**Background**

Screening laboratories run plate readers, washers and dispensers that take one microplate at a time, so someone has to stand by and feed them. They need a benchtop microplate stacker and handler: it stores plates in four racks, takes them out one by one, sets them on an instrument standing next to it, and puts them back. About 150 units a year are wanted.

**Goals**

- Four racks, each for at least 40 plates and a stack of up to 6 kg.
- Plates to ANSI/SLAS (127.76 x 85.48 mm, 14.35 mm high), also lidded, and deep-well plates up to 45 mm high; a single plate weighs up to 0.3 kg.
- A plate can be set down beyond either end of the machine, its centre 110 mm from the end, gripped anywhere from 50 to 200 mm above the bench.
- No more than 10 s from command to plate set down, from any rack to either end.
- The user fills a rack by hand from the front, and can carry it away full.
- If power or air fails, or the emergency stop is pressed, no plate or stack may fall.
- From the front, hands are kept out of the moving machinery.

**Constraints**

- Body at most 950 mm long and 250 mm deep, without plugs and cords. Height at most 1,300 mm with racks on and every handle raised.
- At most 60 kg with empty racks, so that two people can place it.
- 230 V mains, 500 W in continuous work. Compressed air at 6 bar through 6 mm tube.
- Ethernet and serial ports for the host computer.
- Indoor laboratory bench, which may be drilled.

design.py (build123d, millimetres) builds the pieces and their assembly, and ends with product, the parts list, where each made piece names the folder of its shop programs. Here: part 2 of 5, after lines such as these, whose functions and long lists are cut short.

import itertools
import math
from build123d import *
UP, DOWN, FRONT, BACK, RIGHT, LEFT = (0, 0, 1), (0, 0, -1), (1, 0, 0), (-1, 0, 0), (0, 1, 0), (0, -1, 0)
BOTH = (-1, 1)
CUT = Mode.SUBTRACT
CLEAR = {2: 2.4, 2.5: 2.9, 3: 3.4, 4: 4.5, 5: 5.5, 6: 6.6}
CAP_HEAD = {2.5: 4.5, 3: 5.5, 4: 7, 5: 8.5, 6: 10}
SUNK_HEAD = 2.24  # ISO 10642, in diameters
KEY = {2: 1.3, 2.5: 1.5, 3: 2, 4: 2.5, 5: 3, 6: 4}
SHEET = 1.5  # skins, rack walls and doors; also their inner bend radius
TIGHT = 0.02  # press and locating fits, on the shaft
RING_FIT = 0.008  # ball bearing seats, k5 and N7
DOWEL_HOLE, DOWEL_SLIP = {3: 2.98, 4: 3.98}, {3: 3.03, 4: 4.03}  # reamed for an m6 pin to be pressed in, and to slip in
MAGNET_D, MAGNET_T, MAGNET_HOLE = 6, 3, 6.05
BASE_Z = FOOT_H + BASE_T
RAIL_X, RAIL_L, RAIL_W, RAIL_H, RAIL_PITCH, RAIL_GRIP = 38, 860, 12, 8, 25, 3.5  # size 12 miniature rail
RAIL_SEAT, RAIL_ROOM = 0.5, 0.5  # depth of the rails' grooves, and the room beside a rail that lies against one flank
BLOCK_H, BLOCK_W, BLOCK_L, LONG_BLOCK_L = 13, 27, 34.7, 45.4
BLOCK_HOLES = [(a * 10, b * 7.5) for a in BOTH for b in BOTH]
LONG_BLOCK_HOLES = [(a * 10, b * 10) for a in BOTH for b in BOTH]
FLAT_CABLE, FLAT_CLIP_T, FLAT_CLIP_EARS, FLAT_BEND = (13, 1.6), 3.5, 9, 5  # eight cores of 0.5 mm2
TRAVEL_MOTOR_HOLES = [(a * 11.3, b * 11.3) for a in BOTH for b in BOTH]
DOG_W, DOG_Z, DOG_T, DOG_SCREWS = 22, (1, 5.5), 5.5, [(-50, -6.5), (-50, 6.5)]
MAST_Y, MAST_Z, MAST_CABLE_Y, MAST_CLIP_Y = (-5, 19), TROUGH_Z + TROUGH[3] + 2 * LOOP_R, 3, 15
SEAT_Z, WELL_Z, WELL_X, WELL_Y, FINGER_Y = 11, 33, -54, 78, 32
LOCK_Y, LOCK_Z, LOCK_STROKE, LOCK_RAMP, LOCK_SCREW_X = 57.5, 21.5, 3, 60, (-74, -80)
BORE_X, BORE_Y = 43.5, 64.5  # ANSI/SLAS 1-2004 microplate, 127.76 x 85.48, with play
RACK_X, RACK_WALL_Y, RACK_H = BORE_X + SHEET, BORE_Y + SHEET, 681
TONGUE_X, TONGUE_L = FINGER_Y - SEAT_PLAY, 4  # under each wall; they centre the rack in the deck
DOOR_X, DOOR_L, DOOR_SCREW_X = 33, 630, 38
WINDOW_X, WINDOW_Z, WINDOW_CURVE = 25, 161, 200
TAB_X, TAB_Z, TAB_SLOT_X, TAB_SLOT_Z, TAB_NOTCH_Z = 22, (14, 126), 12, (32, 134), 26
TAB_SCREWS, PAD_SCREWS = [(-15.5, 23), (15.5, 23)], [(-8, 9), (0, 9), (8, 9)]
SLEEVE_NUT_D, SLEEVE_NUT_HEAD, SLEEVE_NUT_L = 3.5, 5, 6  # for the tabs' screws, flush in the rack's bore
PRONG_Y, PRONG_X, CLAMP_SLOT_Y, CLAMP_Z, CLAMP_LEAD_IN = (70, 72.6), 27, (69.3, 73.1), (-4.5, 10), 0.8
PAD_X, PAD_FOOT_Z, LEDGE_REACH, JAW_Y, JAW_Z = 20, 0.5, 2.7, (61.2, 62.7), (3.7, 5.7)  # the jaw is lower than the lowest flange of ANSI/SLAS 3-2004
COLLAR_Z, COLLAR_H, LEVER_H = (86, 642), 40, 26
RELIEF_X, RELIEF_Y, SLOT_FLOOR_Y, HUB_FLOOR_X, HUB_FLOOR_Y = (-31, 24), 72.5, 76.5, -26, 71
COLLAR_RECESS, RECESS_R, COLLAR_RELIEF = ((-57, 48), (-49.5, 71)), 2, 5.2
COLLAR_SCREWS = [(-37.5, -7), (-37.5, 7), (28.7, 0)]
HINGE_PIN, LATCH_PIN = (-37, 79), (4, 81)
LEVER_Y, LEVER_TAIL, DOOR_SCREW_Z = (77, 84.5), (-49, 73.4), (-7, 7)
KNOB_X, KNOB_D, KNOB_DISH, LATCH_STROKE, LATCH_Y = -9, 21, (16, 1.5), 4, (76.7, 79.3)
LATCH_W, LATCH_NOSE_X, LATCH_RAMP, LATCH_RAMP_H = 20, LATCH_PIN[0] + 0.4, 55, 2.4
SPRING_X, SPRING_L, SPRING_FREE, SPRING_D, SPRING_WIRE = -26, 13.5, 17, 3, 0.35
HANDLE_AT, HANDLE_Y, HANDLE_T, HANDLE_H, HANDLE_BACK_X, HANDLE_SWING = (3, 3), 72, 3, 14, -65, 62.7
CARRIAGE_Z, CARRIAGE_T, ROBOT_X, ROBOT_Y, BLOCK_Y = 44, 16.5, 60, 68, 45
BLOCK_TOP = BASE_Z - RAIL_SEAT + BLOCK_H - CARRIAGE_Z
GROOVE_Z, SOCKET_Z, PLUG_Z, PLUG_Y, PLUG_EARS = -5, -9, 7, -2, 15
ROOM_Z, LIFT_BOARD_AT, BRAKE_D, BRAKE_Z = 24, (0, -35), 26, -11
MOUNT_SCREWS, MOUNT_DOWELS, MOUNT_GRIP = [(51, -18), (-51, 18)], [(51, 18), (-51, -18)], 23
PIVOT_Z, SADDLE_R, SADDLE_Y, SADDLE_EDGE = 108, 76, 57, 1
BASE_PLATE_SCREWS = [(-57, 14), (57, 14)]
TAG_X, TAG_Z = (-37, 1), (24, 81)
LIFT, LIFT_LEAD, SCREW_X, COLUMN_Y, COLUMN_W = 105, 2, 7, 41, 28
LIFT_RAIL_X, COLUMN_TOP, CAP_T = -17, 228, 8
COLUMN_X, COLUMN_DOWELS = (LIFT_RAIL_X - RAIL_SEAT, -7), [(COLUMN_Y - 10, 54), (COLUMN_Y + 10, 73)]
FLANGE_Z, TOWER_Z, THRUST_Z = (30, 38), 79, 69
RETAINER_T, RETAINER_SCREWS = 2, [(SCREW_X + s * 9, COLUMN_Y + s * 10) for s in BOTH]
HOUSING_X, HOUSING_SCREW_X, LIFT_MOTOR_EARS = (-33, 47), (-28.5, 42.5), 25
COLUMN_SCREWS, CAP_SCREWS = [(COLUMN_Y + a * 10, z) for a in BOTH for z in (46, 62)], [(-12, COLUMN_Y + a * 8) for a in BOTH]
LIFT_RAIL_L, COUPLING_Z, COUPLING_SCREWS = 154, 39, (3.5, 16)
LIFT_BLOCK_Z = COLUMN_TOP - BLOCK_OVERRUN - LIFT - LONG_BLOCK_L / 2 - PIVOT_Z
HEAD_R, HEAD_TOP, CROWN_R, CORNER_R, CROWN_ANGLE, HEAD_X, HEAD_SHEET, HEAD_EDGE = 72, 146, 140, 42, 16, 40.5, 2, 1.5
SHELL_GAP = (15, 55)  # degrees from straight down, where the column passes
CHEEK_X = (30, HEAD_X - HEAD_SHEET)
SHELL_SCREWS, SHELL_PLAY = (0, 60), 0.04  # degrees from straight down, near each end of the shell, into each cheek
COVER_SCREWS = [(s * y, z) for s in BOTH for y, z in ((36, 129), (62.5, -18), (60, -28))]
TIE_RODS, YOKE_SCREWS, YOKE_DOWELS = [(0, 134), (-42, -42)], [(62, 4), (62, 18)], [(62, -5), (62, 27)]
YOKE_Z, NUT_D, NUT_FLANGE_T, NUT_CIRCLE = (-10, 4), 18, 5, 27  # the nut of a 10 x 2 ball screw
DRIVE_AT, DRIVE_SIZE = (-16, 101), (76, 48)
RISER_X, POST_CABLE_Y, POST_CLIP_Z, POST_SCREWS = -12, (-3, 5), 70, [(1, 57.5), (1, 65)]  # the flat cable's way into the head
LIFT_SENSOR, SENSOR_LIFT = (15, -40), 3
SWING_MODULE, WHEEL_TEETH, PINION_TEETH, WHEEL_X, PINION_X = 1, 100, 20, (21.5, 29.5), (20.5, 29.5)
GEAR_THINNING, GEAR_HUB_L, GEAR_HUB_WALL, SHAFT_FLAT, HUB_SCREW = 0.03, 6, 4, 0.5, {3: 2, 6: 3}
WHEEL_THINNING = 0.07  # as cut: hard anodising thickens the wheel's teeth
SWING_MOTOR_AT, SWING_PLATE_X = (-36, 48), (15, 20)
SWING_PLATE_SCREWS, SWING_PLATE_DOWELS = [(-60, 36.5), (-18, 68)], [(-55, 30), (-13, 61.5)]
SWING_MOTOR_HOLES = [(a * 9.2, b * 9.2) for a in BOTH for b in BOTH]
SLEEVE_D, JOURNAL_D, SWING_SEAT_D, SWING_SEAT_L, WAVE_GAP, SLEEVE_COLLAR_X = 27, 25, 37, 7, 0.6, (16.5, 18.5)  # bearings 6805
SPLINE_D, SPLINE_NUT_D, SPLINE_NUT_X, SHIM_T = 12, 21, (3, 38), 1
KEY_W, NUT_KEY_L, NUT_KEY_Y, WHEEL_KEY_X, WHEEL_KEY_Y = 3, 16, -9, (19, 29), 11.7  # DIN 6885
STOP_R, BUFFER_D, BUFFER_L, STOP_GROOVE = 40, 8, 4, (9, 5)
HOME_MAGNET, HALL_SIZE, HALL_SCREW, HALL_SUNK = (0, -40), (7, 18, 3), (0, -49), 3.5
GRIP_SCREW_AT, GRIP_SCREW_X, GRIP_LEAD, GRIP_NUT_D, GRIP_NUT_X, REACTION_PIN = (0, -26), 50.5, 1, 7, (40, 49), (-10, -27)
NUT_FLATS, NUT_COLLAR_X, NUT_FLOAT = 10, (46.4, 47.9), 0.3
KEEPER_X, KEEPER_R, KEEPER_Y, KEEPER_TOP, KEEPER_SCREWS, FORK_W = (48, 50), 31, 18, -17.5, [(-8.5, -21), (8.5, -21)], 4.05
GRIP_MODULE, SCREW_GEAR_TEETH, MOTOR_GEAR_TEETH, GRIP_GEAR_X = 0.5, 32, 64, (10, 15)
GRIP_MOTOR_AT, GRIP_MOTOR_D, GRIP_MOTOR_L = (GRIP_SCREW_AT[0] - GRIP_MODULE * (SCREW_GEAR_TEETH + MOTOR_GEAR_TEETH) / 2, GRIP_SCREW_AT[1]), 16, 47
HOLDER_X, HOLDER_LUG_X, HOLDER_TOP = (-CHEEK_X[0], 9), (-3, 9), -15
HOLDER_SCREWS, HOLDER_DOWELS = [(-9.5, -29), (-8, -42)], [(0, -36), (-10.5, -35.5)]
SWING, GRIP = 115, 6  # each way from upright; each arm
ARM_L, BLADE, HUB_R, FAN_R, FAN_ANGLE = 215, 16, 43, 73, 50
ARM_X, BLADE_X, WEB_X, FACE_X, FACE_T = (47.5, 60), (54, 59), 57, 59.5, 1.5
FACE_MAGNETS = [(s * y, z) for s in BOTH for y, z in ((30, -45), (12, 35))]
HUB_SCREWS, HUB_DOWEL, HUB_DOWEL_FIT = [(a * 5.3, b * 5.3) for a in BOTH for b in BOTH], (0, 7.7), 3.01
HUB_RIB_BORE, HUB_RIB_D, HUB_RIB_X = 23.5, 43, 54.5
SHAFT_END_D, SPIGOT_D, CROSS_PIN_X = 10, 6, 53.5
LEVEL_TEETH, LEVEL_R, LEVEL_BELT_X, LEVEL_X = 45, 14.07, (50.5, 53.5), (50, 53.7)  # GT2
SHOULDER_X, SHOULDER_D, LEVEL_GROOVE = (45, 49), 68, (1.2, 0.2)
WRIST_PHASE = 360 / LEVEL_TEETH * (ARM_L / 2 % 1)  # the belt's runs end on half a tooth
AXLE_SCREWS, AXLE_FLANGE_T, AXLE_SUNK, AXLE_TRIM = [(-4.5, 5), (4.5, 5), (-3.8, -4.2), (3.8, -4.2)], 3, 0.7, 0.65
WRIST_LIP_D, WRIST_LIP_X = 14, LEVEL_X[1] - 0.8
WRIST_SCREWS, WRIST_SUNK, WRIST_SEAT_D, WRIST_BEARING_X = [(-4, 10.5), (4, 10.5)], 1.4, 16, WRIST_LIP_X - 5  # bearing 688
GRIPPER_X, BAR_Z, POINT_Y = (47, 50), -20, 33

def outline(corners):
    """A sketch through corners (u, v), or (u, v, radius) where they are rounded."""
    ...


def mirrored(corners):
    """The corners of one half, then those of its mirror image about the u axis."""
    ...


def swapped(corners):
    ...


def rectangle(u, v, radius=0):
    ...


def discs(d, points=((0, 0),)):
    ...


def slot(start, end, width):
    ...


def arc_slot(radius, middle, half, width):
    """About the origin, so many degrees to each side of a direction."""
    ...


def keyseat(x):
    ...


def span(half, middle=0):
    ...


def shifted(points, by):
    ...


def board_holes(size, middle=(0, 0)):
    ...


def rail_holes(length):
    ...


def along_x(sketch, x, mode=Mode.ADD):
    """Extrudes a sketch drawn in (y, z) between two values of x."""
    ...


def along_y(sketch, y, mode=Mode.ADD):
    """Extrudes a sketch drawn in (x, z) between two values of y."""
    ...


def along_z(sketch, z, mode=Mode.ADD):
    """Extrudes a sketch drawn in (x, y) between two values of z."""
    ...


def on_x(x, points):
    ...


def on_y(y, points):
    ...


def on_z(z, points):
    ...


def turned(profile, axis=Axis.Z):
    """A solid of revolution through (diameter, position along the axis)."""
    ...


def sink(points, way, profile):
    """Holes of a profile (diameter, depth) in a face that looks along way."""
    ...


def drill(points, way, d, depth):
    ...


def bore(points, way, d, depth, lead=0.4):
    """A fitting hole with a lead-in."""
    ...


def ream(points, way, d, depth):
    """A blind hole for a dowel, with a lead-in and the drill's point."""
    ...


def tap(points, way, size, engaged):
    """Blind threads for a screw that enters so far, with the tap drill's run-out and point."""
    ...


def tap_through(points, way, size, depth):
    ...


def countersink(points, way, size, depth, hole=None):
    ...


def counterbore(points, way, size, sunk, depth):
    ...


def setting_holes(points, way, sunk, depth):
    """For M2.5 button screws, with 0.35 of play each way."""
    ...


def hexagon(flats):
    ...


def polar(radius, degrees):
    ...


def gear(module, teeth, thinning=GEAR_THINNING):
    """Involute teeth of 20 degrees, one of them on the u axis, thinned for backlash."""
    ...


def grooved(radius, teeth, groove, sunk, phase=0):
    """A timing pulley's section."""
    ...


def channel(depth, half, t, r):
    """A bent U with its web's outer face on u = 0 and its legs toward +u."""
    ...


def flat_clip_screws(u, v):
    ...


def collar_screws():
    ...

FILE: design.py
def make_right_rack_wall():
    """Its tab springs 3.3 at the clamp, with 8 N and 130 MPa. The tongues are cut in the flat, so that no bend shifts them."""
    section = [(-RACK_X, 45), (-RACK_X, RACK_WALL_Y, 2 * SHEET), (RACK_X, RACK_WALL_Y, 2 * SHEET), (RACK_X, 55), (BORE_X, 55), (BORE_X, BORE_Y, SHEET), (-BORE_X, BORE_Y, SHEET), (-BORE_X, 45)]
    y, door_z, collar_top = (BORE_Y, RACK_WALL_Y), sum(COLLAR_Z) / 2 - DOOR_L / 2, COLLAR_Z[1] + COLLAR_H / 2
    with BuildPart() as part:
        along_z(outline(section), (0, RACK_H))
        along_y(outline(swapped(mirrored([(0, TONGUE_X), (-TONGUE_L / 2, TONGUE_X), (-TONGUE_L, TONGUE_X - 1)]))), y)
        along_y(outline([(DOOR_X, door_z - 2, 2), (60, door_z - 2), (60, RACK_H), (0, RACK_H), (0, collar_top), (DOOR_X, collar_top)]), (40, 70), CUT)
        with BuildSketch(mode=Mode.PRIVATE) as window:
            with Locations((0, WINDOW_Z + WINDOW_CURVE)):
                Ellipse(WINDOW_X, WINDOW_CURVE)
                Rectangle(2 * WINDOW_X, RACK_H, align=(Align.CENTER, Align.MIN))
        along_y(window.sketch, y, CUT)
        along_y(slot((0, TAB_SLOT_Z[0] + TAB_SLOT_X), (0, TAB_SLOT_Z[1] - TAB_SLOT_X), 2 * TAB_SLOT_X), y, CUT)
        for s in BOTH:
            along_y(slot((s * TAB_X, 5), (s * TAB_X, TAB_Z[1]), SHEET), y, CUT)
        along_y(rectangle(span(TAB_X + SHEET / 2), (-TONGUE_L, TAB_Z[0])), y, CUT)
        along_y(rectangle(span(TAB_SLOT_X), (0, TAB_NOTCH_Z), 1), y, CUT)
        drill([(-RACK_X, LOCK_Y, LOCK_Z - SEAT_Z)], BACK, 5, SHEET)  # for the lock's pin
        countersink(on_y(BORE_Y, collar_screws()), LEFT, 2, SHEET, hole=2.6)
        sink(on_y(BORE_Y, TAB_SCREWS), LEFT, [(SLEEVE_NUT_HEAD + 0.1, 0), (SLEEVE_NUT_D + 0.1, (SLEEVE_NUT_HEAD - SLEEVE_NUT_D) / 2), (SLEEVE_NUT_D + 0.1, SHEET)])
    return part.part


def make_left_rack_wall():
    with BuildPart() as part:
        add(make_right_rack_wall())
        mirror(about=Plane.XZ, mode=Mode.REPLACE)
    return part.part


def make_collar():
    """One piece serves at the top and at the foot; z = 0 at its middle."""
    half = [(-61.5, 0, 450), (-52.5, 87, 16), (DOOR_X - 0.5, 83.5, 8), (DOOR_X - 0.5, RACK_WALL_Y), (RELIEF_X[1], RACK_WALL_Y), (RELIEF_X[1], RELIEF_Y, 3.2),
            (RELIEF_X[0], RELIEF_Y, 3.2), (RELIEF_X[0], RACK_WALL_Y), (-RACK_X, RACK_WALL_Y), (-RACK_X, 44), (-53, 40, 6)]
    (x0, y0), (x1, y1) = COLLAR_RECESS
    lever_room = [(x1, y1), (x1, SLOT_FLOOR_Y), (40, SLOT_FLOOR_Y), (40, 95), (-70, 95), (-70, y1)]
    with BuildPart() as part:
        along_z(outline(mirrored(half)), span(COLLAR_H / 2))
        along_z(discs(COLLAR_RELIEF, [(-BORE_X, s * BORE_Y) for s in BOTH]), span(COLLAR_H / 2), CUT)
        for s in BOTH:
            along_z(outline([(x, s * y) for x, y in lever_room]), span(LEVER_H / 2), CUT)
            extrude(Plane.XZ.offset(-s * y0) * rectangle((-80, x0), span(LEVER_H / 2), RECESS_R), math.dist(*COLLAR_RECESS), dir=(x1 - x0, s * (y1 - y0), 0), mode=CUT)
            along_y(rectangle((-70, HUB_FLOOR_X), span(LEVER_H / 2), 2.1), (s * HUB_FLOOR_Y, s * SLOT_FLOOR_Y), CUT)
            drill([(x, s * y, COLLAR_H / 2) for x, y in (HINGE_PIN, LATCH_PIN)], UP, DOWEL_HOLE[3], COLLAR_H)
            drill(on_y(s * SLOT_FLOOR_Y, COLLAR_SCREWS), (0, s, 0), 3.6, SLOT_FLOOR_Y - HUB_FLOOR_Y)
            tap_through(on_y(s * HUB_FLOOR_Y, COLLAR_SCREWS), (0, s, 0), 2, HUB_FLOOR_Y - RACK_WALL_Y)
            tap_through([(x, s * SLOT_FLOOR_Y, HANDLE_AT[1]) for x in (HANDLE_AT[0], HANDLE_AT[0] - 8)], (0, s, 0), 3, SLOT_FLOOR_Y - RELIEF_Y)
    return part.part


def make_upper_lever():
    """Swings a door about the hinge pin; its tail is the stop."""
    inner, outer = LEVER_Y
    plan = [(RACK_X, RACK_WALL_Y), (RACK_X, outer, 2), (LEVER_TAIL[0], outer, 10.5), LEVER_TAIL, (-33, LEVER_TAIL[1], 4), (-29, inner, 4), (DOOR_X + 1.5, inner, 3.2), (DOOR_X + 1.5, RACK_WALL_Y)]
    with BuildPart() as part:
        along_z(outline(plan), span(LEVER_H / 2 - 0.2))
        drill([(*HINGE_PIN, LEVER_H / 2)], UP, 3.05, LEVER_H)
        tap([(DOOR_SCREW_X, RACK_WALL_Y, z) for z in DOOR_SCREW_Z], LEFT, 2, 4.5)
    return part.part


def make_lower_lever():
    """The upper lever with a thumb tab and the guides of the latch."""
    inner, outer = LEVER_Y
    h = LEVER_H / 2 - 0.2
    with BuildPart() as part:
        add(make_upper_lever())
        along_y(outline([(40, -h), (55, -h, 9), (55, h, 9), (40, h)]), (outer - 3, outer))
        along_y(slot((KNOB_X - LATCH_STROKE, 0), (KNOB_X, 0), KNOB_D + 0.4), (outer - 1, outer), CUT)
        along_y(slot((KNOB_X - LATCH_STROKE + 0.1, 0), (KNOB_X - 0.1, 0), 7.2), LEVER_Y, CUT)
        along_y(rectangle((-28, 9), span(LATCH_W / 2 + 0.2), 2), (inner - 4, LATCH_Y[1] + 0.1), CUT)
        along_y(slot((SPRING_X + 0.8, 0), (KNOB_X - LATCH_STROKE, 0), SPRING_D + 0.4), (inner, LATCH_PIN[1] + 1.6), CUT)
        along_z(slot((LATCH_PIN[0], inner - 3), (LATCH_PIN[0], LATCH_PIN[1] - 0.6), 4.2), span(h), CUT)
    return part.part


def make_door():
    section = [(DOOR_X + 0.8, RACK_WALL_Y), (RACK_X, RACK_WALL_Y, 2 * SHEET), (RACK_X, 53), (BORE_X, 53), (BORE_X, BORE_Y, SHEET), (DOOR_X + 0.8, BORE_Y)]
    with BuildPart() as part:
        along_z(outline(section), span(DOOR_L / 2))
        countersink([(DOOR_SCREW_X, BORE_Y, level - sum(COLLAR_Z) / 2 + z) for level in COLLAR_Z for z in DOOR_SCREW_Z], LEFT, 2, SHEET, hole=2.6)
    return part.part


def make_latch_knob():
    """z = 0 where the latch plate lies on it."""
    neck, (across, deep) = LEVER_Y[1] - 0.9 - LATCH_Y[1], KNOB_DISH
    top, hollow = neck + 3.5, (across ** 2 / 4 + deep ** 2) / (2 * deep)
    with BuildPart() as part:
        add(turned([(0, 0), (7, 0), (7, neck), (KNOB_D, neck), (KNOB_D, neck + 2), (KNOB_D - 3, top), (0, top)]))
        with Locations((0, 0, top - deep + hollow)):
            Sphere(hollow, mode=CUT)
        tap([(0, 0, 0)], DOWN, 2, 3.4)
    return part.part


def make_latch_plate():
    """Rides over the latch pin on its ramp, and hooks behind it; z = 0 on its inner face"""
    t, foot = LATCH_Y[1] - LATCH_Y[0], LATCH_NOSE_X - LATCH_RAMP_H / math.tan(math.radians(LATCH_RAMP))
    with BuildPart() as part:
        along_z(rectangle((KNOB_X - 12.5, LATCH_NOSE_X), span(LATCH_W / 2)), (0, t))
        along_y(outline([(foot, 0), (LATCH_NOSE_X, 0), (LATCH_NOSE_X, LATCH_RAMP_H)]), span(LATCH_W), CUT)
        countersink([(KNOB_X, 0, 0)], DOWN, 2, t)
    return part.part


def make_latch_spring():
    with BuildPart() as part:
        add(turned([(SPRING_D - 2 * SPRING_WIRE, 0), (SPRING_D, 0), (SPRING_D, SPRING_L), (SPRING_D - 2 * SPRING_WIRE, SPRING_L)]))
    return part.part


def make_handle():
    """Folded back on the upper collar; the origin lies on its pivots' axis."""
    rest = COLLAR_H / 2 - HANDLE_AT[1]
    side = [(10.2, -8.4, 5), (-9, rest + HANDLE_H, 5), (HANDLE_BACK_X, rest + HANDLE_H), (HANDLE_BACK_X, rest), (-14.4, rest, 3), (0.3, -13.2, 5)]
    with BuildPart() as part:
        along_z(Pos(HANDLE_BACK_X, 0) * channel(90, HANDLE_Y, HANDLE_T, 8), (-20, 40))
        along_y(outline(side), span(HANDLE_Y), Mode.INTERSECT)
        drill([(0, HANDLE_Y, 0)], RIGHT, 4.3, 2 * HANDLE_Y)
    return part.part


def make_prong_block():
    """Sits on the rack's sprung tab; its two prongs drop into the clamp."""
    (inner, outer), top = PRONG_Y, TAB_NOTCH_Z + 1
    with BuildPart() as part:
        along_z(rectangle(span(TAB_X - 1), (RACK_WALL_Y, outer)), (1, top))
        along_y(outline(swapped(mirrored([(1, PRONG_X - 5), (6, PRONG_X - 0.6), (top, PRONG_X - 0.6)]))), PRONG_Y)
        along_y(rectangle(span(TAB_SLOT_X - 0.2), (TAB_Z[0], TAB_NOTCH_Z - 0.2), 1.5), (BORE_Y, RACK_WALL_Y))
        along_z(rectangle(span(TAB_X), (RACK_WALL_Y, BORE_Y + 3)), (0, TAB_Z[0]), CUT)
        drill(on_y(outer, TAB_SCREWS), RIGHT, 2.7, outer - RACK_WALL_Y)
        drill(on_y(RACK_WALL_Y, TAB_SCREWS), LEFT, SLEEVE_NUT_D + 0.1, SLEEVE_NUT_L - SHEET + 0.4)
        tap_through(on_y(outer, PAD_SCREWS), RIGHT, 2.5, outer - BORE_Y - 3)
    return part.part


def make_stack_pad():
    """Carries the rubber jaw."""
    (low, high), tip = JAW_Z, BORE_Y - LEDGE_REACH
    with BuildPart() as part:
        along_y(rectangle(span(PAD_X), (PAD_FOOT_Z, TAB_Z[0] - 0.3)), (BORE_Y, BORE_Y + 3))
        along_x(outline([(BORE_Y, PAD_FOOT_Z), (BORE_Y, high), (JAW_Y[1], high), (JAW_Y[1], low), (tip, low), (tip, PAD_FOOT_Z + LEDGE_REACH)]), span(PAD_X))
        countersink(on_y(BORE_Y, PAD_SCREWS), LEFT, 2.5, 3)
    return part.part


def make_jaw_rubber():
    """Clamps the end of any plate from 123.6 long: 2 x 68 N x 0.8 hold 109 N, and a full stack weighs 60"""
    with BuildPart() as part:
        along_y(rectangle(span(PAD_X), JAW_Z), JAW_Y)
    return part.part


# ---------------------------------------------------------------- Carriage, robot base and lift; z = 0 on the carriage

def block_places():
    return [(a * RAIL_X, b * BLOCK_Y) for a in BOTH for b in BOTH]


def block_screws():
    return [point for middle in block_places() for point in shifted(BLOCK_HOLES, middle)]


def plug_screws():
    return [(s * PLUG_EARS, PLUG_Y) for s in BOTH]


def make_carriage():
    """The front blocks lie against the outer side of their pockets, which is the datum."""
    dog_top = BASE_Z + DOG_Z[1] - CARRIAGE_Z
    with BuildPart() as part:
        along_z(rectangle(span(ROBOT_X), span(ROBOT_Y), 3), (-CARRIAGE_T, 0))
        for s in BOTH:
            along_z(rectangle(span(RAIL_W / 2 + 1, s * RAIL_X), span(ROBOT_Y)), (-CARRIAGE_T, BASE_Z + RAIL_H + 1 - CARRIAGE_Z), CUT)
            along_z(rectangle(span(13, s * 6), (s * 10, s * ROBOT_Y)), (GROOVE_Z, 0), CUT)
        for x, y in block_places():
            along_z(rectangle((x - BLOCK_W / 2 - 1, x + BLOCK_W / 2 + (1 if x < 0 else 0)), span(BLOCK_L / 2 + 3.5, y), 3.2), (-CARRIAGE_T, BLOCK_TOP), CUT)
        along_z(rectangle((-ROBOT_X, -RAIL_X), span(DOG_W / 2 + 0.1)), (-CARRIAGE_T, dog_top), CUT)
        along_z(rectangle(span(ROBOT_X), span(DOG_W / 2)), (GROOVE_Z, 0), CUT)  # the cable lies recessed here
        along_z(rectangle((-ROBOT_X - 5, 6 - ROBOT_X), span(9, MAST_CABLE_Y), 2.1), (dog_top, 0), CUT)
        along_z(rectangle(span(21), (-61, 20), 4.2), (SOCKET_Z, 0), CUT)  # room for the socket and the lift board's plugs
        along_z(discs(BRAKE_D + 2, [(SCREW_X, COLUMN_Y)]), (BRAKE_Z - 1, 0), CUT)
        counterbore(on_z(0, block_screws()), UP, 3, -BLOCK_TOP - 2.8, -BLOCK_TOP)
        countersink(on_z(GROOVE_Z, DOG_SCREWS), UP, 3, GROOVE_Z - dog_top)
        tap_through(on_z(SOCKET_Z, plug_screws()), UP, 3, CARRIAGE_T + SOCKET_Z)
        tap_through(on_z(0, MOUNT_SCREWS), UP, 6, CARRIAGE_T)
        bore(on_z(0, MOUNT_DOWELS), UP, DOWEL_HOLE[4], CARRIAGE_T)
    return part.part


def saddle_outline(inset=0):
    """The robot base from the front: two shoulders, and between them the hollow that the head sinks into."""
    y, r, peak_y = ROBOT_Y - inset, SADDLE_R + inset, SADDLE_Y - inset / 4
    peak_z = PIVOT_Z - math.sqrt(r ** 2 - peak_y ** 2)
    waist = peak_z - 20 + 1.6 * inset
    with BuildSketch() as sketch:
        with BuildLine():
            Polyline((-y, waist), (-y, inset / 2), (y, inset / 2), (y, waist))
            for s in BOTH:
                TangentArc((s * y, waist), (s * peak_y, peak_z), tangent=(0, 1))
            ThreePointArc((-peak_y, peak_z), (0, PIVOT_Z - r), (peak_y, peak_z))
        make_face()
        fillet(sketch.vertices().group_by(Axis.Y)[-1], 2)
        if inset:
            fillet(sketch.vertices().group_by(Axis.Y)[0], 5)
    return sketch.sketch


def make_robot_base():
    lift_axis = (SCREW_X, COLUMN_Y)
    room = [(-43, -63, 6), (43, -63, 6), (43, 14, 4.2), (37.5, 20), (37.5, 63, 6), (-23.5, 63, 6), (-23.5, 14), (-43, 14, 6)]
    with BuildPart() as part:
        along_x(saddle_outline(), span(ROBOT_X))
        fillet([edge for face in part.faces().filter_by(Axis.X) for edge in face.edges()], SADDLE_EDGE)
        along_z(outline(room), (0, ROOM_Z), CUT)
        along_z(rectangle(span(PLUG_EARS + 5), span(6, PLUG_Y), 3), (PLUG_Z, ROOM_Z))
        along_z(discs(46, [lift_axis]), (0, FLANGE_Z[0] + 1), CUT)
        along_z(slot((SCREW_X - LIFT_MOTOR_EARS, COLUMN_Y), (SCREW_X + LIFT_MOTOR_EARS, COLUMN_Y), 10.4), (0, FLANGE_Z[0] + 1), CUT)
        along_z(rectangle((HOUSING_X[0] - TIGHT, HOUSING_X[1] + TIGHT), span(COLUMN_W / 2 + 0.2, COLUMN_Y), 4.2), (FLANGE_Z[0], 60), CUT)  # locates the lift
        along_z(rectangle(span(9, RISER_X), (15, 34), 4.2), (0, 60), CUT)  # cable way
        drill([(s * sum(CHEEK_X) / 2, 0, ROOM_Z) for s in BOTH], DOWN, 7, 20)  # reach the lower screws of the head's shell
        tap([(x, COLUMN_Y, FLANGE_Z[0]) for x in HOUSING_SCREW_X], UP, 4, 8)
        tap(on_z(PLUG_Z, plug_screws()), DOWN, 3, 5)
        tap(on_z(ROOM_Z, board_holes(DRIVE_SIZE, LIFT_BOARD_AT)), DOWN, 3, 4.4)
        counterbore(on_z(60, MOUNT_SCREWS), UP, 6, 60 - MOUNT_GRIP, 60)
        bore(on_z(0, MOUNT_DOWELS), DOWN, DOWEL_SLIP[4], 10)
        for s in BOTH:
            along_x(saddle_outline(3), (s * (ROBOT_X - HEAD_SHEET), s * ROBOT_X), CUT)
            tap(on_x(s * (ROBOT_X - HEAD_SHEET), BASE_PLATE_SCREWS), (s, 0, 0), 2.5, 4)
    return part.part


def make_base_face():
    with BuildPart() as part:
        with BuildSketch(mode=Mode.PRIVATE) as face:
            add(saddle_outline(3))
            offset(amount=-0.3)
        along_x(face.sketch, (-HEAD_SHEET, 0))
        countersink(on_x(0, BASE_PLATE_SCREWS), FRONT, 2.5, HEAD_SHEET)
    return part.part


def make_warning_tab():
    with BuildPart() as part:
        along_y(rectangle(TAG_X, TAG_Z, 1), span(0.5))
    return part.part

def make_lift_housing():
    """Holds the motor below and the screw's two bearings above; the coupling takes up the offset between their seats"""
    axis, y = [(SCREW_X, COLUMN_Y)], span(COLUMN_W / 2, COLUMN_Y)
    with BuildPart() as part:
        along_z(rectangle(HOUSING_X, y, 4.5), FLANGE_Z)
        along_z(rectangle((COLUMN_X[1], SCREW_X + 13), y), (FLANGE_Z[1], TOWER_Z))
        bore(on_z(TOWER_Z, axis), UP, 15 - RING_FIT, TOWER_Z - THRUST_Z)
        drill(on_z(THRUST_Z, axis), UP, 12.5, 2)
        bore(on_z(FLANGE_Z[0], axis), DOWN, 18, THRUST_Z - 2 - FLANGE_Z[0])
        drill([(SCREW_X, y[0], COUPLING_Z + z) for z in COUPLING_SCREWS], LEFT, 7, COLUMN_W / 2)  # reach the coupling's screws
        drill([(x, COLUMN_Y, FLANGE_Z[1]) for x in HOUSING_SCREW_X], UP, CLEAR[4], FLANGE_Z[1] - FLANGE_Z[0])
        tap_through([(SCREW_X + s * LIFT_MOTOR_EARS, COLUMN_Y, FLANGE_Z[1]) for s in BOTH], UP, 3, FLANGE_Z[1] - FLANGE_Z[0])
        tap(on_x(COLUMN_X[1], COLUMN_SCREWS), BACK, 4, 5.5)
        ream(on_x(COLUMN_X[1], COLUMN_DOWELS), BACK, DOWEL_HOLE[3], 7)
        tap(on_z(TOWER_Z, RETAINER_SCREWS), UP, 2.5, 4)
    return part.part


def make_retainer_plate():
    """Keeps the screw's bearings down when the lift pushes down"""
    with BuildPart() as part:
        along_z(rectangle(span(13, SCREW_X), span(COLUMN_W / 2, COLUMN_Y), 2), (0, RETAINER_T))
        drill([(SCREW_X, COLUMN_Y, RETAINER_T)], UP, 12.5, RETAINER_T)
        drill(on_z(RETAINER_T, RETAINER_SCREWS), UP, CLEAR[2.5], RETAINER_T)
    return part.part


def lift_rail_screws():
    return [(COLUMN_Y, COLUMN_TOP - LIFT_RAIL_L / 2 + z) for z in rail_holes(LIFT_RAIL_L)]


def make_column():
    """The rail is pushed against the inner flank of its groove as it is screwed down"""
    t = COLUMN_X[1] - COLUMN_X[0]
    with BuildPart() as part:
        along_x(rectangle(span(COLUMN_W / 2, COLUMN_Y), (FLANGE_Z[1], COLUMN_TOP)), COLUMN_X)
        along_x(rectangle((COLUMN_Y - RAIL_W / 2, COLUMN_Y + RAIL_W / 2 + RAIL_ROOM), (FLANGE_Z[1], COLUMN_TOP)), (COLUMN_X[0], LIFT_RAIL_X), CUT)
        drill(on_x(COLUMN_X[0], COLUMN_SCREWS), BACK, CLEAR[4], t)
        bore(on_x(COLUMN_X[1], COLUMN_DOWELS), FRONT, DOWEL_SLIP[3], t, 0.3)
        tap_through(on_x(LIFT_RAIL_X, lift_rail_screws()), BACK, 3, t - RAIL_SEAT)
        tap(on_z(COLUMN_TOP, CAP_SCREWS), UP, 3, 5.2)
    return part.part


def make_column_cap():
    """Steadies the screw, and ends the lift. Its bearing is bonded in as the cap is screwed down, free of strain; z = 0 on the column"""
    with BuildPart() as part:
        along_z(rectangle((-27, SCREW_X + 10), span(COLUMN_W / 2, COLUMN_Y), 3), (0, CAP_T))
        bore([(SCREW_X, COLUMN_Y, 0)], DOWN, 11 + TIGHT, 6.3)
        drill([(SCREW_X, COLUMN_Y, 0)], DOWN, 9.5, CAP_T)
        counterbore(on_z(CAP_T, CAP_SCREWS), UP, 3, 3.2, CAP_T)
        tap(on_y(COLUMN_Y - COLUMN_W / 2, flat_clip_screws(RISER_X, CAP_T / 2)), LEFT, 3, 8 - FLAT_CLIP_T)
    return part.part


# ---------------------------------------------------------------- Head; the origin lies on the swing axis

def head_outline(inset=0):
    r, slope = HEAD_R - inset, math.radians(CROWN_ANGLE)
    apex = HEAD_TOP - CROWN_R + (CROWN_R - inset) / math.cos(slope)
    corner = apex - r * math.tan(slope)
    with BuildSketch() as sketch:
        add(outline([(r, 0), (r, corner, CORNER_R - inset), (0, apex, CROWN_R - inset), (-r, corner, CORNER_R - inset), (-r, 0)]))
        Circle(r)
    return sketch.sketch


def shell_screws(radius, sides=BOTH):
    """Their places on that radius, and the way that they face."""
    return [([(s * sum(CHEEK_X) / 2, *polar(radius, angle - 90)) for s in sides], (0, *polar(1, angle - 90))) for angle in SHELL_SCREWS]


def make_head_shell():
    """Wraps the cheeks, and is screwed to their edges at both its ends."""
    x = span(CHEEK_X[1])
    with BuildPart() as part:
        along_x(head_outline(), x)
        along_x(head_outline(HEAD_SHEET), x, CUT)
        along_x(outline([(0, 0), *[polar(2 * HEAD_R, angle - 90) for angle in SHELL_GAP]]), x, CUT)
        for points, way in shell_screws(HEAD_R):
            countersink(points, way, 2.5, HEAD_SHEET + 1)
    return part.part


def make_head_cover():
    with BuildPart() as part:
        along_x(head_outline(), (CHEEK_X[1], HEAD_X))
        fillet(part.faces().sort_by(Axis.X)[-1].edges(), HEAD_EDGE)
        along_x(discs(SHOULDER_D + 2), (CHEEK_X[1], HEAD_X), CUT)
        countersink(on_x(HEAD_X, COVER_SCREWS), FRONT, 2.5, HEAD_SHEET)
    return part.part


def cheek(s, seat, depth):
    """A side of the head's frame, with the seat of a swing bearing"""
    inner, outer, t = s * CHEEK_X[0], s * CHEEK_X[1], CHEEK_X[1] - CHEEK_X[0]
    with BuildPart() as part:
        along_x(head_outline(HEAD_SHEET + SHELL_PLAY), (inner, outer))
        bore([(inner, 0, 0)], (-s, 0, 0), seat, depth)
        drill([(inner, 0, 0)], (-s, 0, 0), 32, t)
        drill(on_x(outer, [GRIP_SCREW_AT]), (s, 0, 0), GRIP_NUT_D + 1.5, t)
        drill(on_x(outer, [(s * REACTION_PIN[0], REACTION_PIN[1]), *YOKE_DOWELS]), (s, 0, 0), DOWEL_HOLE[4], t)
        counterbore(on_x(outer, TIE_RODS + YOKE_SCREWS), (s, 0, 0), 4, 4.5, t)
        tap_through(on_x(outer, COVER_SCREWS), (s, 0, 0), 2.5, t)
        for points, way in shell_screws(HEAD_R - HEAD_SHEET - SHELL_PLAY, (s,)):
            tap(points, way, 2.5, 4)
    return part.part


def make_front_cheek():
    """Its bearing floats on a wave washer. The ends of its groove stop the swing."""
    (inner, outer), t, (width, depth) = CHEEK_X, CHEEK_X[1] - CHEEK_X[0], STOP_GROOVE
    with BuildPart() as part:
        add(cheek(1, SWING_SEAT_D + TIGHT, SWING_SEAT_L + WAVE_GAP))
        along_x(rectangle((-42, 10), (84, 118), 10), CHEEK_X, CUT)
        along_x(rectangle((28, 56), (48, 116), 10), CHEEK_X, CUT)
        along_x(arc_slot(STOP_R, 90, SWING - math.degrees((width - BUFFER_D) / 2 / STOP_R), width), (inner, inner + depth), CUT)
        along_x(rectangle(span(HALL_SIZE[0] / 2 + 0.1), (-61.5, -32.5), 3.2), (inner, inner + HALL_SUNK), CUT)
        drill(on_x(inner, [SWING_MOTOR_AT]), BACK, 16, t)
        drill(on_x(outer, SWING_PLATE_DOWELS), FRONT, DOWEL_HOLE[4], t)
        counterbore(on_x(outer, SWING_PLATE_SCREWS), FRONT, 4, 4.5, t)
        tap_through(on_x(outer, board_holes(DRIVE_SIZE, DRIVE_AT)), FRONT, 3, t)
        tap_through(on_x(outer, [HALL_SCREW]), FRONT, 2, t - HALL_SUNK)
    return part.part


def lift_block_screws():
    return shifted(LONG_BLOCK_HOLES, (COLUMN_Y, LIFT_BLOCK_Z))


def make_rear_cheek():
    x, t = (-CHEEK_X[1], -CHEEK_X[0]), CHEEK_X[1] - CHEEK_X[0]
    with BuildPart() as part:
        add(cheek(-1, SWING_SEAT_D - RING_FIT, SWING_SEAT_L))
        along_x(discs(34, [SWING_MOTOR_AT]), x, CUT)
        along_x(rectangle((-52, 8), (80, 120), 10), x, CUT)
        along_x(rectangle((24, 54), (24, 116), 10), x, CUT)
        drill(on_x(x[0], [GRIP_MOTOR_AT]), BACK, GRIP_MOTOR_D + 1, t)
        drill(on_x(x[0], HOLDER_DOWELS), BACK, DOWEL_HOLE[3], t)
        counterbore(on_x(x[0], lift_block_screws() + HOLDER_SCREWS + POST_SCREWS), BACK, 3, 3.5, t)
        tap_through(on_x(x[0], [LIFT_SENSOR]), BACK, 2.5, t)
    return part.part


def make_cable_post():
    """Holds the head's end of the flat cable's loop"""
    with BuildPart() as part:
        along_y(rectangle((-CHEEK_X[0], RISER_X + FLAT_CLIP_EARS + 4), (POST_SCREWS[0][1] - 4, POST_CLIP_Z + 4)), POST_CABLE_Y)
        tap(on_x(-CHEEK_X[0], POST_SCREWS), BACK, 3, 5)
        tap_through(on_y(POST_CABLE_Y[1], flat_clip_screws(RISER_X, POST_CLIP_Z)), RIGHT, 3, POST_CABLE_Y[1] - POST_CABLE_Y[0])
    return part.part


def nut_holes():
    return [polar(NUT_CIRCLE / 2, angle) for angle in (60, 120, 240, 300)]


def make_nut_yoke():
    """Joins the cheeks and stands on the ball nut"""
    low, high = YOKE_Z
    with BuildPart() as part:
        along_z(rectangle(span(CHEEK_X[0]), (57, 67)), (low, YOKE_DOWELS[1][1] + 5))
        along_z(outline([(SCREW_X + x, *rest) for x, *rest in swapped(mirrored([(23.5, 12, 8), (57, 12, 6.2), (57, 19), (58, 19)]))]), YOKE_Z)
        bore([(SCREW_X, COLUMN_Y, low)], DOWN, NUT_D, high - low)
        tap(on_z(low, shifted(nut_holes(), (SCREW_X, COLUMN_Y))), DOWN, 4, 7)
        for s in BOTH:
            tap(on_x(s * CHEEK_X[0], YOKE_SCREWS), (s, 0, 0), 4, 8)
            ream(on_x(s * CHEEK_X[0], YOKE_DOWELS), (s, 0, 0), DOWEL_SLIP[4], 10)
    return part.part


def pinion_angle():
    return math.degrees(math.atan2(*SWING_MOTOR_AT[::-1]))


def make_swing_motor_plate():
    """Its feet are dowelled to the front cheek, which sets the gears' centre distance"""
    (back, face), foot = SWING_PLATE_X, CHEEK_X[0]
    with BuildPart() as part:
        along_x(discs(39, [SWING_MOTOR_AT]), SWING_PLATE_X)
        along_x(Pos(*SWING_MOTOR_AT) * Rot(Z=pinion_angle()) * rectangle((-9, 11.5), span(32), 5), SWING_PLATE_X)
        for screw, dowel in zip(SWING_PLATE_SCREWS, SWING_PLATE_DOWELS):
            along_x(slot(screw, dowel, 10), (face, foot))
        bore(on_x(back, [SWING_MOTOR_AT]), BACK, 16, face - back)
        countersink(on_x(face, shifted(SWING_MOTOR_HOLES, SWING_MOTOR_AT)), FRONT, 3, face - back)
        tap_through(on_x(foot, SWING_PLATE_SCREWS), FRONT, 4, foot - back)
        bore(on_x(foot, SWING_PLATE_DOWELS), FRONT, DOWEL_SLIP[4], foot - back, 0.3)
    return part.part


def make_sleeve():
    """The cross shaft: it carries the swing wheel, and inside a ball spline's nut for each arm"""
    (web, end), shoulder, journal, body, seat = SPLINE_NUT_X, CHEEK_X[0], JOURNAL_D + RING_FIT, SLEEVE_D + TIGHT, SPLINE_NUT_D - RING_FIT
    half = [(17, web), (seat, web), (seat, end - 0.4), (seat + 0.8, end), (journal - 0.8, end), (journal, end - 0.4), (journal, shoulder), (body - 0.6, shoulder), (body, shoulder - 0.3)]
    with BuildPart() as part:
        add(turned(half + [(d, -x) for d, x in half[::-1]], Axis.X))
        add(turned([(SLEEVE_D, SLEEVE_COLLAR_X[0]), (30, SLEEVE_COLLAR_X[0]), (30, SLEEVE_COLLAR_X[1]), (SLEEVE_D, SLEEVE_COLLAR_X[1])], Axis.X))
        along_y(keyseat(WHEEL_KEY_X), (WHEEL_KEY_Y, SLEEVE_D), CUT)
        for s in BOTH:
            along_y(keyseat(span(NUT_KEY_L / 2, s * sum(SPLINE_NUT_X) / 2)), (NUT_KEY_Y, -SLEEVE_D), CUT)
    return part.part


def grip_screw_way():
    return arc_slot(-GRIP_SCREW_AT[1], -90, SWING + 3, 8.5)


def make_swing_wheel():
    (x0, x1), hub = WHEEL_X, SLEEVE_COLLAR_X[1]
    with BuildPart() as part:
        along_x(gear(SWING_MODULE, WHEEL_TEETH, WHEEL_THINNING), WHEEL_X)
        along_x(discs(35), (hub, x0))
        bore([(hub, 0, 0)], BACK, SLEEVE_D, x1 - hub)
        along_x(rectangle((0, WHEEL_KEY_Y + KEY_W + 0.2), span(KEY_W / 2)), (hub, x1), CUT)
        along_x(grip_screw_way(), WHEEL_X, CUT)
        drill(on_x(x1, [HOME_MAGNET]), FRONT, MAGNET_HOLE, x1 - x0)
        drill([(x1, 0, STOP_R)], FRONT, DOWEL_HOLE[4], x1 - x0)
    return part.part


def hub_gear(module, teeth, x, shaft):
    """A set screw in its hub bears on the shaft's flat"""
    r = shaft / 2 + GEAR_HUB_WALL
    with BuildPart() as part:
        along_x(gear(module, teeth), x)
        along_x(discs(2 * r), (x[1], x[1] + GEAR_HUB_L))
        bore([(x[0], 0, 0)], BACK, shaft, x[1] - x[0] + GEAR_HUB_L, 0.3)
        tap_through([(x[1] + GEAR_HUB_L / 2, 0, r)], UP, HUB_SCREW[shaft], r)
    return part.part


def make_swing_pinion():
    return hub_gear(SWING_MODULE, PINION_TEETH, PINION_X, 6)


def make_screw_gear():
    return hub_gear(GRIP_MODULE, SCREW_GEAR_TEETH, GRIP_GEAR_X, 6)


def make_motor_gear():
    return hub_gear(GRIP_MODULE, MOTOR_GEAR_TEETH, GRIP_GEAR_X, 3)


def make_grip_motor_holder():
    """Stands on the rear cheek, with the grip screw's two bearings and the motor beside them"""
    (back, face), (y, z) = HOLDER_X, GRIP_MOTOR_AT
    block = [(-14, -47, 3), (-3, -47, 3), (8.5, -33, 3), (8.5, HOLDER_TOP, 3)]
    with BuildPart() as part:
        along_x(outline(block + [(-14, HOLDER_TOP, 3)]), HOLDER_X)
        along_x(outline(block + [(y - 11, HOLDER_TOP, 10), (y - 11, 2 * z - HOLDER_TOP, 10), (-14, 2 * z - HOLDER_TOP, 6.2)]), HOLDER_LUG_X)
        for x, way in ((back, BACK), (face, FRONT)):
            bore(on_x(x, [GRIP_SCREW_AT]), way, 13 - RING_FIT, 5)  # bearing 686
        drill(on_x(face, [GRIP_SCREW_AT]), FRONT, 11, face - back)
        bore([(face, y, z)], FRONT, GRIP_MOTOR_D, face - HOLDER_LUG_X[0], 0.3)
        tap_through([(sum(HOLDER_LUG_X) / 2, y, HOLDER_TOP)], UP, 3, HOLDER_TOP - z)
        tap(on_x(back, HOLDER_SCREWS), BACK, 3, 5)
        ream(on_x(back, HOLDER_DOWELS), BACK, DOWEL_SLIP[3], 7)
    return part.part


# ---------------------------------------------------------------- Arms; the front one is drawn, upright

def make_stub():
    """Is pinned on the end of a spline shaft, and carries the shoulder pulley's bearing and an arm"""
    x0, x1, seat = SHOULDER_X[0], LEVEL_X[0], 15 + RING_FIT  # bearing 6802
    profile = [(SHAFT_END_D + 0.6, x0), (seat - 0.8, x0), (seat, x0 + 0.4), (seat, x1), (17.5, x1), (17.5, x1 + 0.6), (21, x1 + 0.6), (21, WEB_X), (SHAFT_END_D, WEB_X), (SHAFT_END_D, x0 + 0.3)]
    with BuildPart() as part:
        add(turned(profile, Axis.X))
        drill([(CROSS_PIN_X, 11, 0)], RIGHT, DOWEL_HOLE[3], 22)
        tap(on_x(WEB_X, HUB_SCREWS), FRONT, 3, 3.5)
        ream(on_x(WEB_X, [HUB_DOWEL]), FRONT, DOWEL_HOLE[3], 4.2)
    return part.part


def make_shoulder_pulley():
    """Rides on the stub and is kept from turning by a pin in the head, so that its belt holds the gripper level.
    The collar of the grip screw's nut lies in its pocket, free to float across the screw, and moves pulley and arm."""
    (back, face), (x0, x1), seat, (y, z), hub = SHOULDER_X, LEVEL_X, 24 - RING_FIT, GRIP_SCREW_AT, 34
    with BuildPart() as part:
        add(turned([(seat + 0.8, back), (SHOULDER_D, back), (SHOULDER_D, face), (hub, face), (hub, x0), (seat, x0), (seat, back + 0.4)], Axis.X))
        along_x(grooved(LEVEL_R, LEVEL_TEETH, *LEVEL_GROOVE), LEVEL_X)
        drill([(x1, 0, 0)], FRONT, 22, x1 - x0)
        along_x(rectangle(span(SHOULDER_D), (-SHOULDER_D, KEEPER_TOP)), KEEPER_X, CUT)
        along_x(rectangle(span(NUT_FLATS / 2 + NUT_FLOAT, y), span(6.3, z), 3.2), (NUT_COLLAR_X[0], face), CUT)
        drill(on_x(face, [GRIP_SCREW_AT]), FRONT, GRIP_NUT_D + 2 * NUT_FLOAT, face - back)
        drill(on_x(face, [REACTION_PIN]), FRONT, 5, face - back)
        tap_through(on_x(face, KEEPER_SCREWS), FRONT, 2, face - back)
    return part.part


def make_nut_keeper():
    """Shuts the nut's collar into the shoulder pulley. Its fork takes the pin, and bears on it only in the direction of turning"""
    pin = Vector(REACTION_PIN)
    with BuildPart() as part:
        along_x(discs(2 * KEEPER_R), KEEPER_X)
        along_x(rectangle(span(KEEPER_Y), (-SHOULDER_D, KEEPER_TOP), 2), KEEPER_X, Mode.INTERSECT)
        along_x(slot(tuple(pin - 0.6 * pin.normalized())[:2], tuple(2 * pin)[:2], FORK_W), KEEPER_X, CUT)
        drill(on_x(KEEPER_X[1], [GRIP_SCREW_AT]), FRONT, GRIP_NUT_D + 2 * NUT_FLOAT, KEEPER_X[1] - KEEPER_X[0])
        countersink(on_x(KEEPER_X[1], KEEPER_SCREWS), FRONT, 2, KEEPER_X[1] - KEEPER_X[0])
    return part.part


def fan(radius, waist):
    """The counterweight: from a waist (y, z) out to an arc about the swing axis."""
    y, z = polar(radius, FAN_ANGLE - 90)
    with BuildSketch() as sketch:
        with BuildLine():
            Polyline((-y, z), (-waist[0], waist[1]), waist, (y, z))
            ThreePointArc((y, z), (0, -radius), (-y, z))
        make_face()
    return sketch.sketch


def cone(foot, tip_z, tip_r):
    """Runs from a foot (y, z) up to a round tip."""
    half_angle = math.atan2(foot[0], tip_z - foot[1]) - math.asin(tip_r / math.hypot(foot[0], tip_z - foot[1]))
    return outline([(-foot[0], foot[1]), foot, (0, tip_z + tip_r / math.sin(half_angle), tip_r)])


def face_outline(play=0):
    with BuildSketch() as sketch:
        add(fan(FAN_R - 3, (34, -12)))
        add(outline([(-34, -12), (34, -12), (24, 16), (-24, 16)]))
        add(cone((24, 16), 84, 6.5))
        fillet(sketch.vertices().group_by(Axis.Y)[0], 2)
        if play:
            offset(amount=play)
    return sketch.sketch


def make_arm():
    """A spigot centres it and a dowel clocks it. The wrist's axle shifts 0.35 along it to tighten the belt, and 1 each way across it to bring the two grippers into line."""
    (inner, outer), across = ARM_X, lambda y, z, width: slot((y - AXLE_TRIM, ARM_L + z), (y + AXLE_TRIM, ARM_L + z), width)
    with BuildPart() as part:
        for shape in (discs(2 * HUB_R), fan(FAN_R, (36, -4))):
            along_x(shape, ARM_X)
        along_x(outline([(-27, 25), (27, 25), (20, 62), (-20, 62)]), (inner, BLADE_X[1]))
        along_x(slot((0, 0), (0, ARM_L), 2 * BLADE), BLADE_X)
        along_x(cone((27, 25), 140, 6), (BLADE_X[0], outer))
        along_x(rectangle(span(LEVEL_R + 2.5), (0, 70)), (inner, BLADE_X[0]), CUT)  # the belt's way
        along_x(slot((0, 48), (0, ARM_L - 29), 20), (LEVEL_BELT_X[0], BLADE_X[0]))
        along_x(slot((0, 48), (0, 122), 20), (inner, BLADE_X[0]))
        along_x(discs(SHOULDER_D + 1), (inner, SHOULDER_X[1] + 0.5), CUT)
        along_x(discs(63), (inner, WEB_X), CUT)  # room for the ends of grip screw and reaction pin
        along_x(discs(HUB_RIB_D), (HUB_RIB_X, WEB_X))  # a rib round the stub stiffens the web against the grip's moment
        bore([(HUB_RIB_X, 0, 0)], BACK, HUB_RIB_BORE, WEB_X - HUB_RIB_X)
        along_x(slot(polar(FAN_R - 10, -65), polar(FAN_R + 5, -65), 3.2), (inner, inner + 7), CUT)
        along_x(across(0, 0, 21), (BLADE_X[0], BLADE_X[0] + AXLE_FLANGE_T), CUT)
        along_x(face_outline(0.2), (FACE_X, outer), CUT)
        drill(on_x(FACE_X, FACE_MAGNETS), FRONT, MAGNET_HOLE, MAGNET_T)
        bore([(WEB_X, 0, 0)], BACK, SPIGOT_D, outer - WEB_X, 0.3)
        countersink(on_x(FACE_X, HUB_SCREWS), FRONT, 3, FACE_X - WEB_X)
        bore(on_x(WEB_X, [HUB_DOWEL]), BACK, HUB_DOWEL_FIT, outer - WEB_X, 0.3)
        for y, z in AXLE_SCREWS:
            along_x(across(y, z, 3.2), BLADE_X, CUT)
            along_x(across(y, z, 5.5), (BLADE_X[1] - AXLE_SUNK, BLADE_X[1]), CUT)
    return part.part


def make_arm_face():
    """Hides the hub's screws, and is lifted out by its windows."""
    x = (FACE_X, FACE_X + FACE_T)
    with BuildPart() as part:
        along_x(face_outline(), x)
        along_x(outline([(-8, 10, 1.5), (8, 10, 1.5), (6.5, 30, 1.5), (-6.5, 30, 1.5)]), x, CUT)
        along_x(outline([(-5.5, 35, 1.5), (5.5, 35, 1.5), (3, 74, 2.8), (-3, 74, 2.8)]), x, CUT)
    return part.part


def make_wrist_axle():
    """The origin lies on the wrist's axis"""
    end, x0, x1, x2, d = WRIST_BEARING_X, BLADE_X[0], WRIST_LIP_X, BLADE_X[0] + AXLE_FLANGE_T, 8 - TIGHT
    with BuildPart() as part:
        add(turned([(0, end), (d - 0.6, end), (d, end + 0.3), (d, x1), (9.8, x1), (9.8, x0), (20, x0), (20, x2), (0, x2)], Axis.X))
        tap_through(on_x(x2, AXLE_SCREWS), FRONT, 2.5, x2 - x1)
    return part.part


def make_wrist_pulley():
    """The bearing stands out of it, and centres the gripper. Its lip and the gripper's shoulder shut the outer ring in, which keeps both on the arm."""
    x0, x1 = LEVEL_X
    with BuildPart() as part:
        along_x(grooved(LEVEL_R, LEVEL_TEETH, *LEVEL_GROOVE, WRIST_PHASE), LEVEL_X)
        bore([(x0, 0, 0)], BACK, WRIST_SEAT_D - RING_FIT, WRIST_LIP_X - x0, 0.3)
        drill([(x0, 0, 0)], BACK, WRIST_LIP_D, x1 - x0)
        tap_through(on_x(x1, WRIST_SCREWS), FRONT, 2.5, x1 - x0)
    return part.part


def make_gripper():
    """A lobe at the wrist and one bar below it, with a point at each end. It turns 2 degrees each way under its screws, to be set level."""
    bar = swapped(mirrored([(BAR_Z - 4, POINT_Y + 4.5, 3.6), (BAR_Z + 3.6, POINT_Y + 4.5, 3.6), (BAR_Z + 8, 9)]))
    with BuildPart() as part:
        along_x(discs(30), GRIPPER_X)
        along_x(outline(bar), GRIPPER_X)
        fillet([edge for edge in part.edges().filter_by(Axis.X) if 5 < abs(edge.center().Y) < 15], 2)
        bore([(GRIPPER_X[1], 0, 0)], FRONT, WRIST_SEAT_D + TIGHT, GRIPPER_X[1] - WRIST_BEARING_X, 0.3)
        drill([(GRIPPER_X[1], 0, 0)], FRONT, 13, 3)
        setting_holes(on_x(GRIPPER_X[0], WRIST_SCREWS), BACK, WRIST_SUNK, 3)
        drill([(GRIPPER_X[1], s * POINT_Y, BAR_Z) for s in BOTH], FRONT, 3, 3)
    return part.part


# ---------------------------------------------------------------- Bought parts

def socket_screw(head, size, length, depth):
    """head: its profile, from the shank up to the top's rim."""
    top = head[-1][1]
    with BuildPart() as part:
        add(turned([(0, -length), (0.8 * size, -length), (size, 0.1 * size - length), *head, (0, top)]))
        along_z(hexagon(KEY[size]), (top - depth, top), CUT)
    return part.part


def make_cap_screw(size, length):
    d = CAP_HEAD[size]
    return socket_screw([(size, 0), (d, 0), (d, 0.9 * size), (0.9 * d, size)], size, length, 0.55 * size)


def make_sunk_screw(size, length):
    d = SUNK_HEAD * size
    return socket_screw([(size, (size - d) / 2), (d, 0)], size, length, 0.44 * size)


def make_button_screw(size, length):
    d, h = 1.9 * size, 0.55 * size
    return socket_screw([(size, 0), (d, 0), (d, 0.15 * h), (0.9 * d, 0.4 * h), (0.42 * d, h)], size, length, 0.33 * size)


def make_set_screw(size, length):
    return socket_screw([(size, 0)], size, length, 0.5 * size)


def make_grip_point():
    """Its 60 degree tip bites into a plate's side, above the flange."""
    return turned([(0, 0), (3.07, 0), (3.07, -2.85), (0, -5.5)])


def make_dowel(d, length):
    return turned([(0, 0), (0.8 * d, 0), (d, 0.1 * d), (d, length - 0.1 * d), (0.8 * d, length), (0, length)])


def make_ring(inside, outside, length):
    """Spacers, buffers and the rings of ball bearings."""
    return turned([(inside, 0), (outside, 0), (outside, length), (inside, length)])


def make_sleeve_nut():
    d, head, length = SLEEVE_NUT_D, SLEEVE_NUT_HEAD, SLEEVE_NUT_L
    with BuildPart() as part:
        add(turned([(0, -length), (d, -length), (d, (d - head) / 2), (head, 0), (0, 0)]))
        along_z(hexagon(KEY[2.5]), (-1.1, 0), CUT)
        drill([(0, 0, -length)], DOWN, 2.5, 4)
    return part.part


def make_nut(d, flats, length):
    with BuildPart() as part:
        along_z(hexagon(flats), (0, length))
        drill([(0, 0, length)], UP, d, length)
    return part.part


def make_shoulder_screw():
    return socket_screw([(3, 0), (4, 0), (4, 4), (6, 4), (6, 7)], 3, 4, 1.6)


def rail_section(play=0):
    w, h = RAIL_W / 2 + play, RAIL_H + play
    return outline(swapped(mirrored([(0, w), (4.5, w), (5.5, w - 1), (6.5, w), (h, w)])))


def make_rail(length):
    with BuildPart() as part:
        along_y(rail_section(), span(length / 2))
        sink([(0, y, RAIL_H) for y in rail_holes(length)], UP, [(6, 0), (6, RAIL_H - RAIL_GRIP), (3.5, RAIL_H - RAIL_GRIP), (3.5, RAIL_H)])
    return part.part


def make_block(length, holes):
    with BuildPart() as part:
        along_y(rectangle(span(BLOCK_W / 2), (3, BLOCK_H - 0.4)), span(length / 2))
        along_y(rectangle(span(BLOCK_W / 2), (3, BLOCK_H)), span(length / 2 - 6.5))
        along_y(rail_section(0.03), span(length / 2), CUT)
        drill(on_z(BLOCK_H, holes), UP, 3, 4)
    return part.part


def make_travel_motor():
    """z = 0 on the gearbox's face, the shaft points down."""
    with BuildPart() as part:
        add(turned([(8.1, -2), (22 - TIGHT, -2), (22 - TIGHT, 0), (40, 0), (40, 38), (0, 38), (0, 15), (8.1, 15)]))
        along_z(rectangle(span(20), span(20), 5), (38, 112))
        along_z(discs(36), (112, 134))
        drill(on_z(0, TRAVEL_MOTOR_HOLES), DOWN, 3, 8)
    return part.part


def make_shaft(d, start, end):
    """A motor's output, along z."""
    return turned([(0, start), (d, start), (d, end), (0, end)])


def make_flatted_shaft(d, start, end, flat=9):
    """From inside the motor to its free end."""
    with BuildPart() as part:
        add(make_shaft(d, start, end))
        along_z(rectangle((-d, SHAFT_FLAT - d / 2), span(d)), (end - math.copysign(flat, end), end), CUT)
    return part.part


def make_grip_screw():
    """A collar and two journals between its two threads, and a groove for a clip at each end. The threads are drawn plain"""
    end, groove, (collar, face), hub, seat = GRIP_SCREW_X, GRIP_NUT_X[1], HOLDER_X, GRIP_GEAR_X[1] + GEAR_HUB_L, 6
    journals = [(seat + RING_FIT, collar), (seat + RING_FIT, collar + 5), (seat - 0.2, collar + 5), (seat - 0.2, face - 5), (seat + RING_FIT, face - 5), (seat + RING_FIT, face), (seat, face)]
    tip = [(5, groove), (3.2, groove), (3.2, groove + 0.65), (5, groove + 0.65), (5, end), (0, end)]
    with BuildPart() as part:
        add(turned([(d, -x) for d, x in tip[::-1]] + [(5, collar - 2), (8, collar - 2), (8, collar), *journals, (seat, hub), (5, hub)] + tip, Axis.X))
        along_x(rectangle(span(seat), (seat / 2 - SHAFT_FLAT, seat)), (GRIP_GEAR_X[1], hub), CUT)
    return part.part


def make_grip_nut():
    """On the grip screw's axis. Its thread is drawn plain"""
    with BuildPart() as part:
        along_x(discs(GRIP_NUT_D), GRIP_NUT_X)
        along_x(Rot(Z=90) * hexagon(NUT_FLATS), NUT_COLLAR_X)
        along_x(discs(5), GRIP_NUT_X, CUT)
    return part.part


def make_e_clip():
    with BuildPart() as part:
        add(make_ring(3.2, 7, 0.6))
        along_z(rectangle((0, 4), span(1.44)), (0, 0.6), CUT)
    return part.part


def spline_section(play=0):
    """The rows of balls are drawn as ridges in the nut"""
    with BuildSketch() as sketch:
        Circle(SPLINE_D / 2 + play)
        add(discs(2.4 - 2 * play, [(0, s * SPLINE_D / 2) for s in BOTH]), mode=CUT)
    return sketch.sketch


def make_spline_nut():
    with BuildPart() as part:
        along_x(discs(SPLINE_NUT_D), SPLINE_NUT_X)
        along_x(spline_section(0.02), SPLINE_NUT_X, CUT)
        along_y(keyseat(span(NUT_KEY_L / 2, sum(SPLINE_NUT_X) / 2)), (NUT_KEY_Y, -SPLINE_NUT_D), CUT)
    return part.part


def make_spline_shaft():
    shoulder = SHOULDER_X[0] - SHIM_T
    with BuildPart() as part:
        along_x(spline_section(), (GRIP + 0.5, shoulder))
        along_x(discs(SHAFT_END_D), (shoulder, WEB_X))
        along_x(discs(SPIGOT_D - TIGHT), (WEB_X, FACE_X - 0.2))
        along_y(discs(3, [(CROSS_PIN_X, 0)]), span(SHAFT_END_D), CUT)
    return part.part


def make_parallel_key(length):
    with BuildPart() as key:
        with BuildSketch():
            SlotOverall(length, KEY_W)
        extrude(amount=KEY_W)
        chamfer(key.faces().sort_by(Axis.Z)[0].edges() + key.faces().sort_by(Axis.Z)[-1].edges(), 0.2)
    return key.part
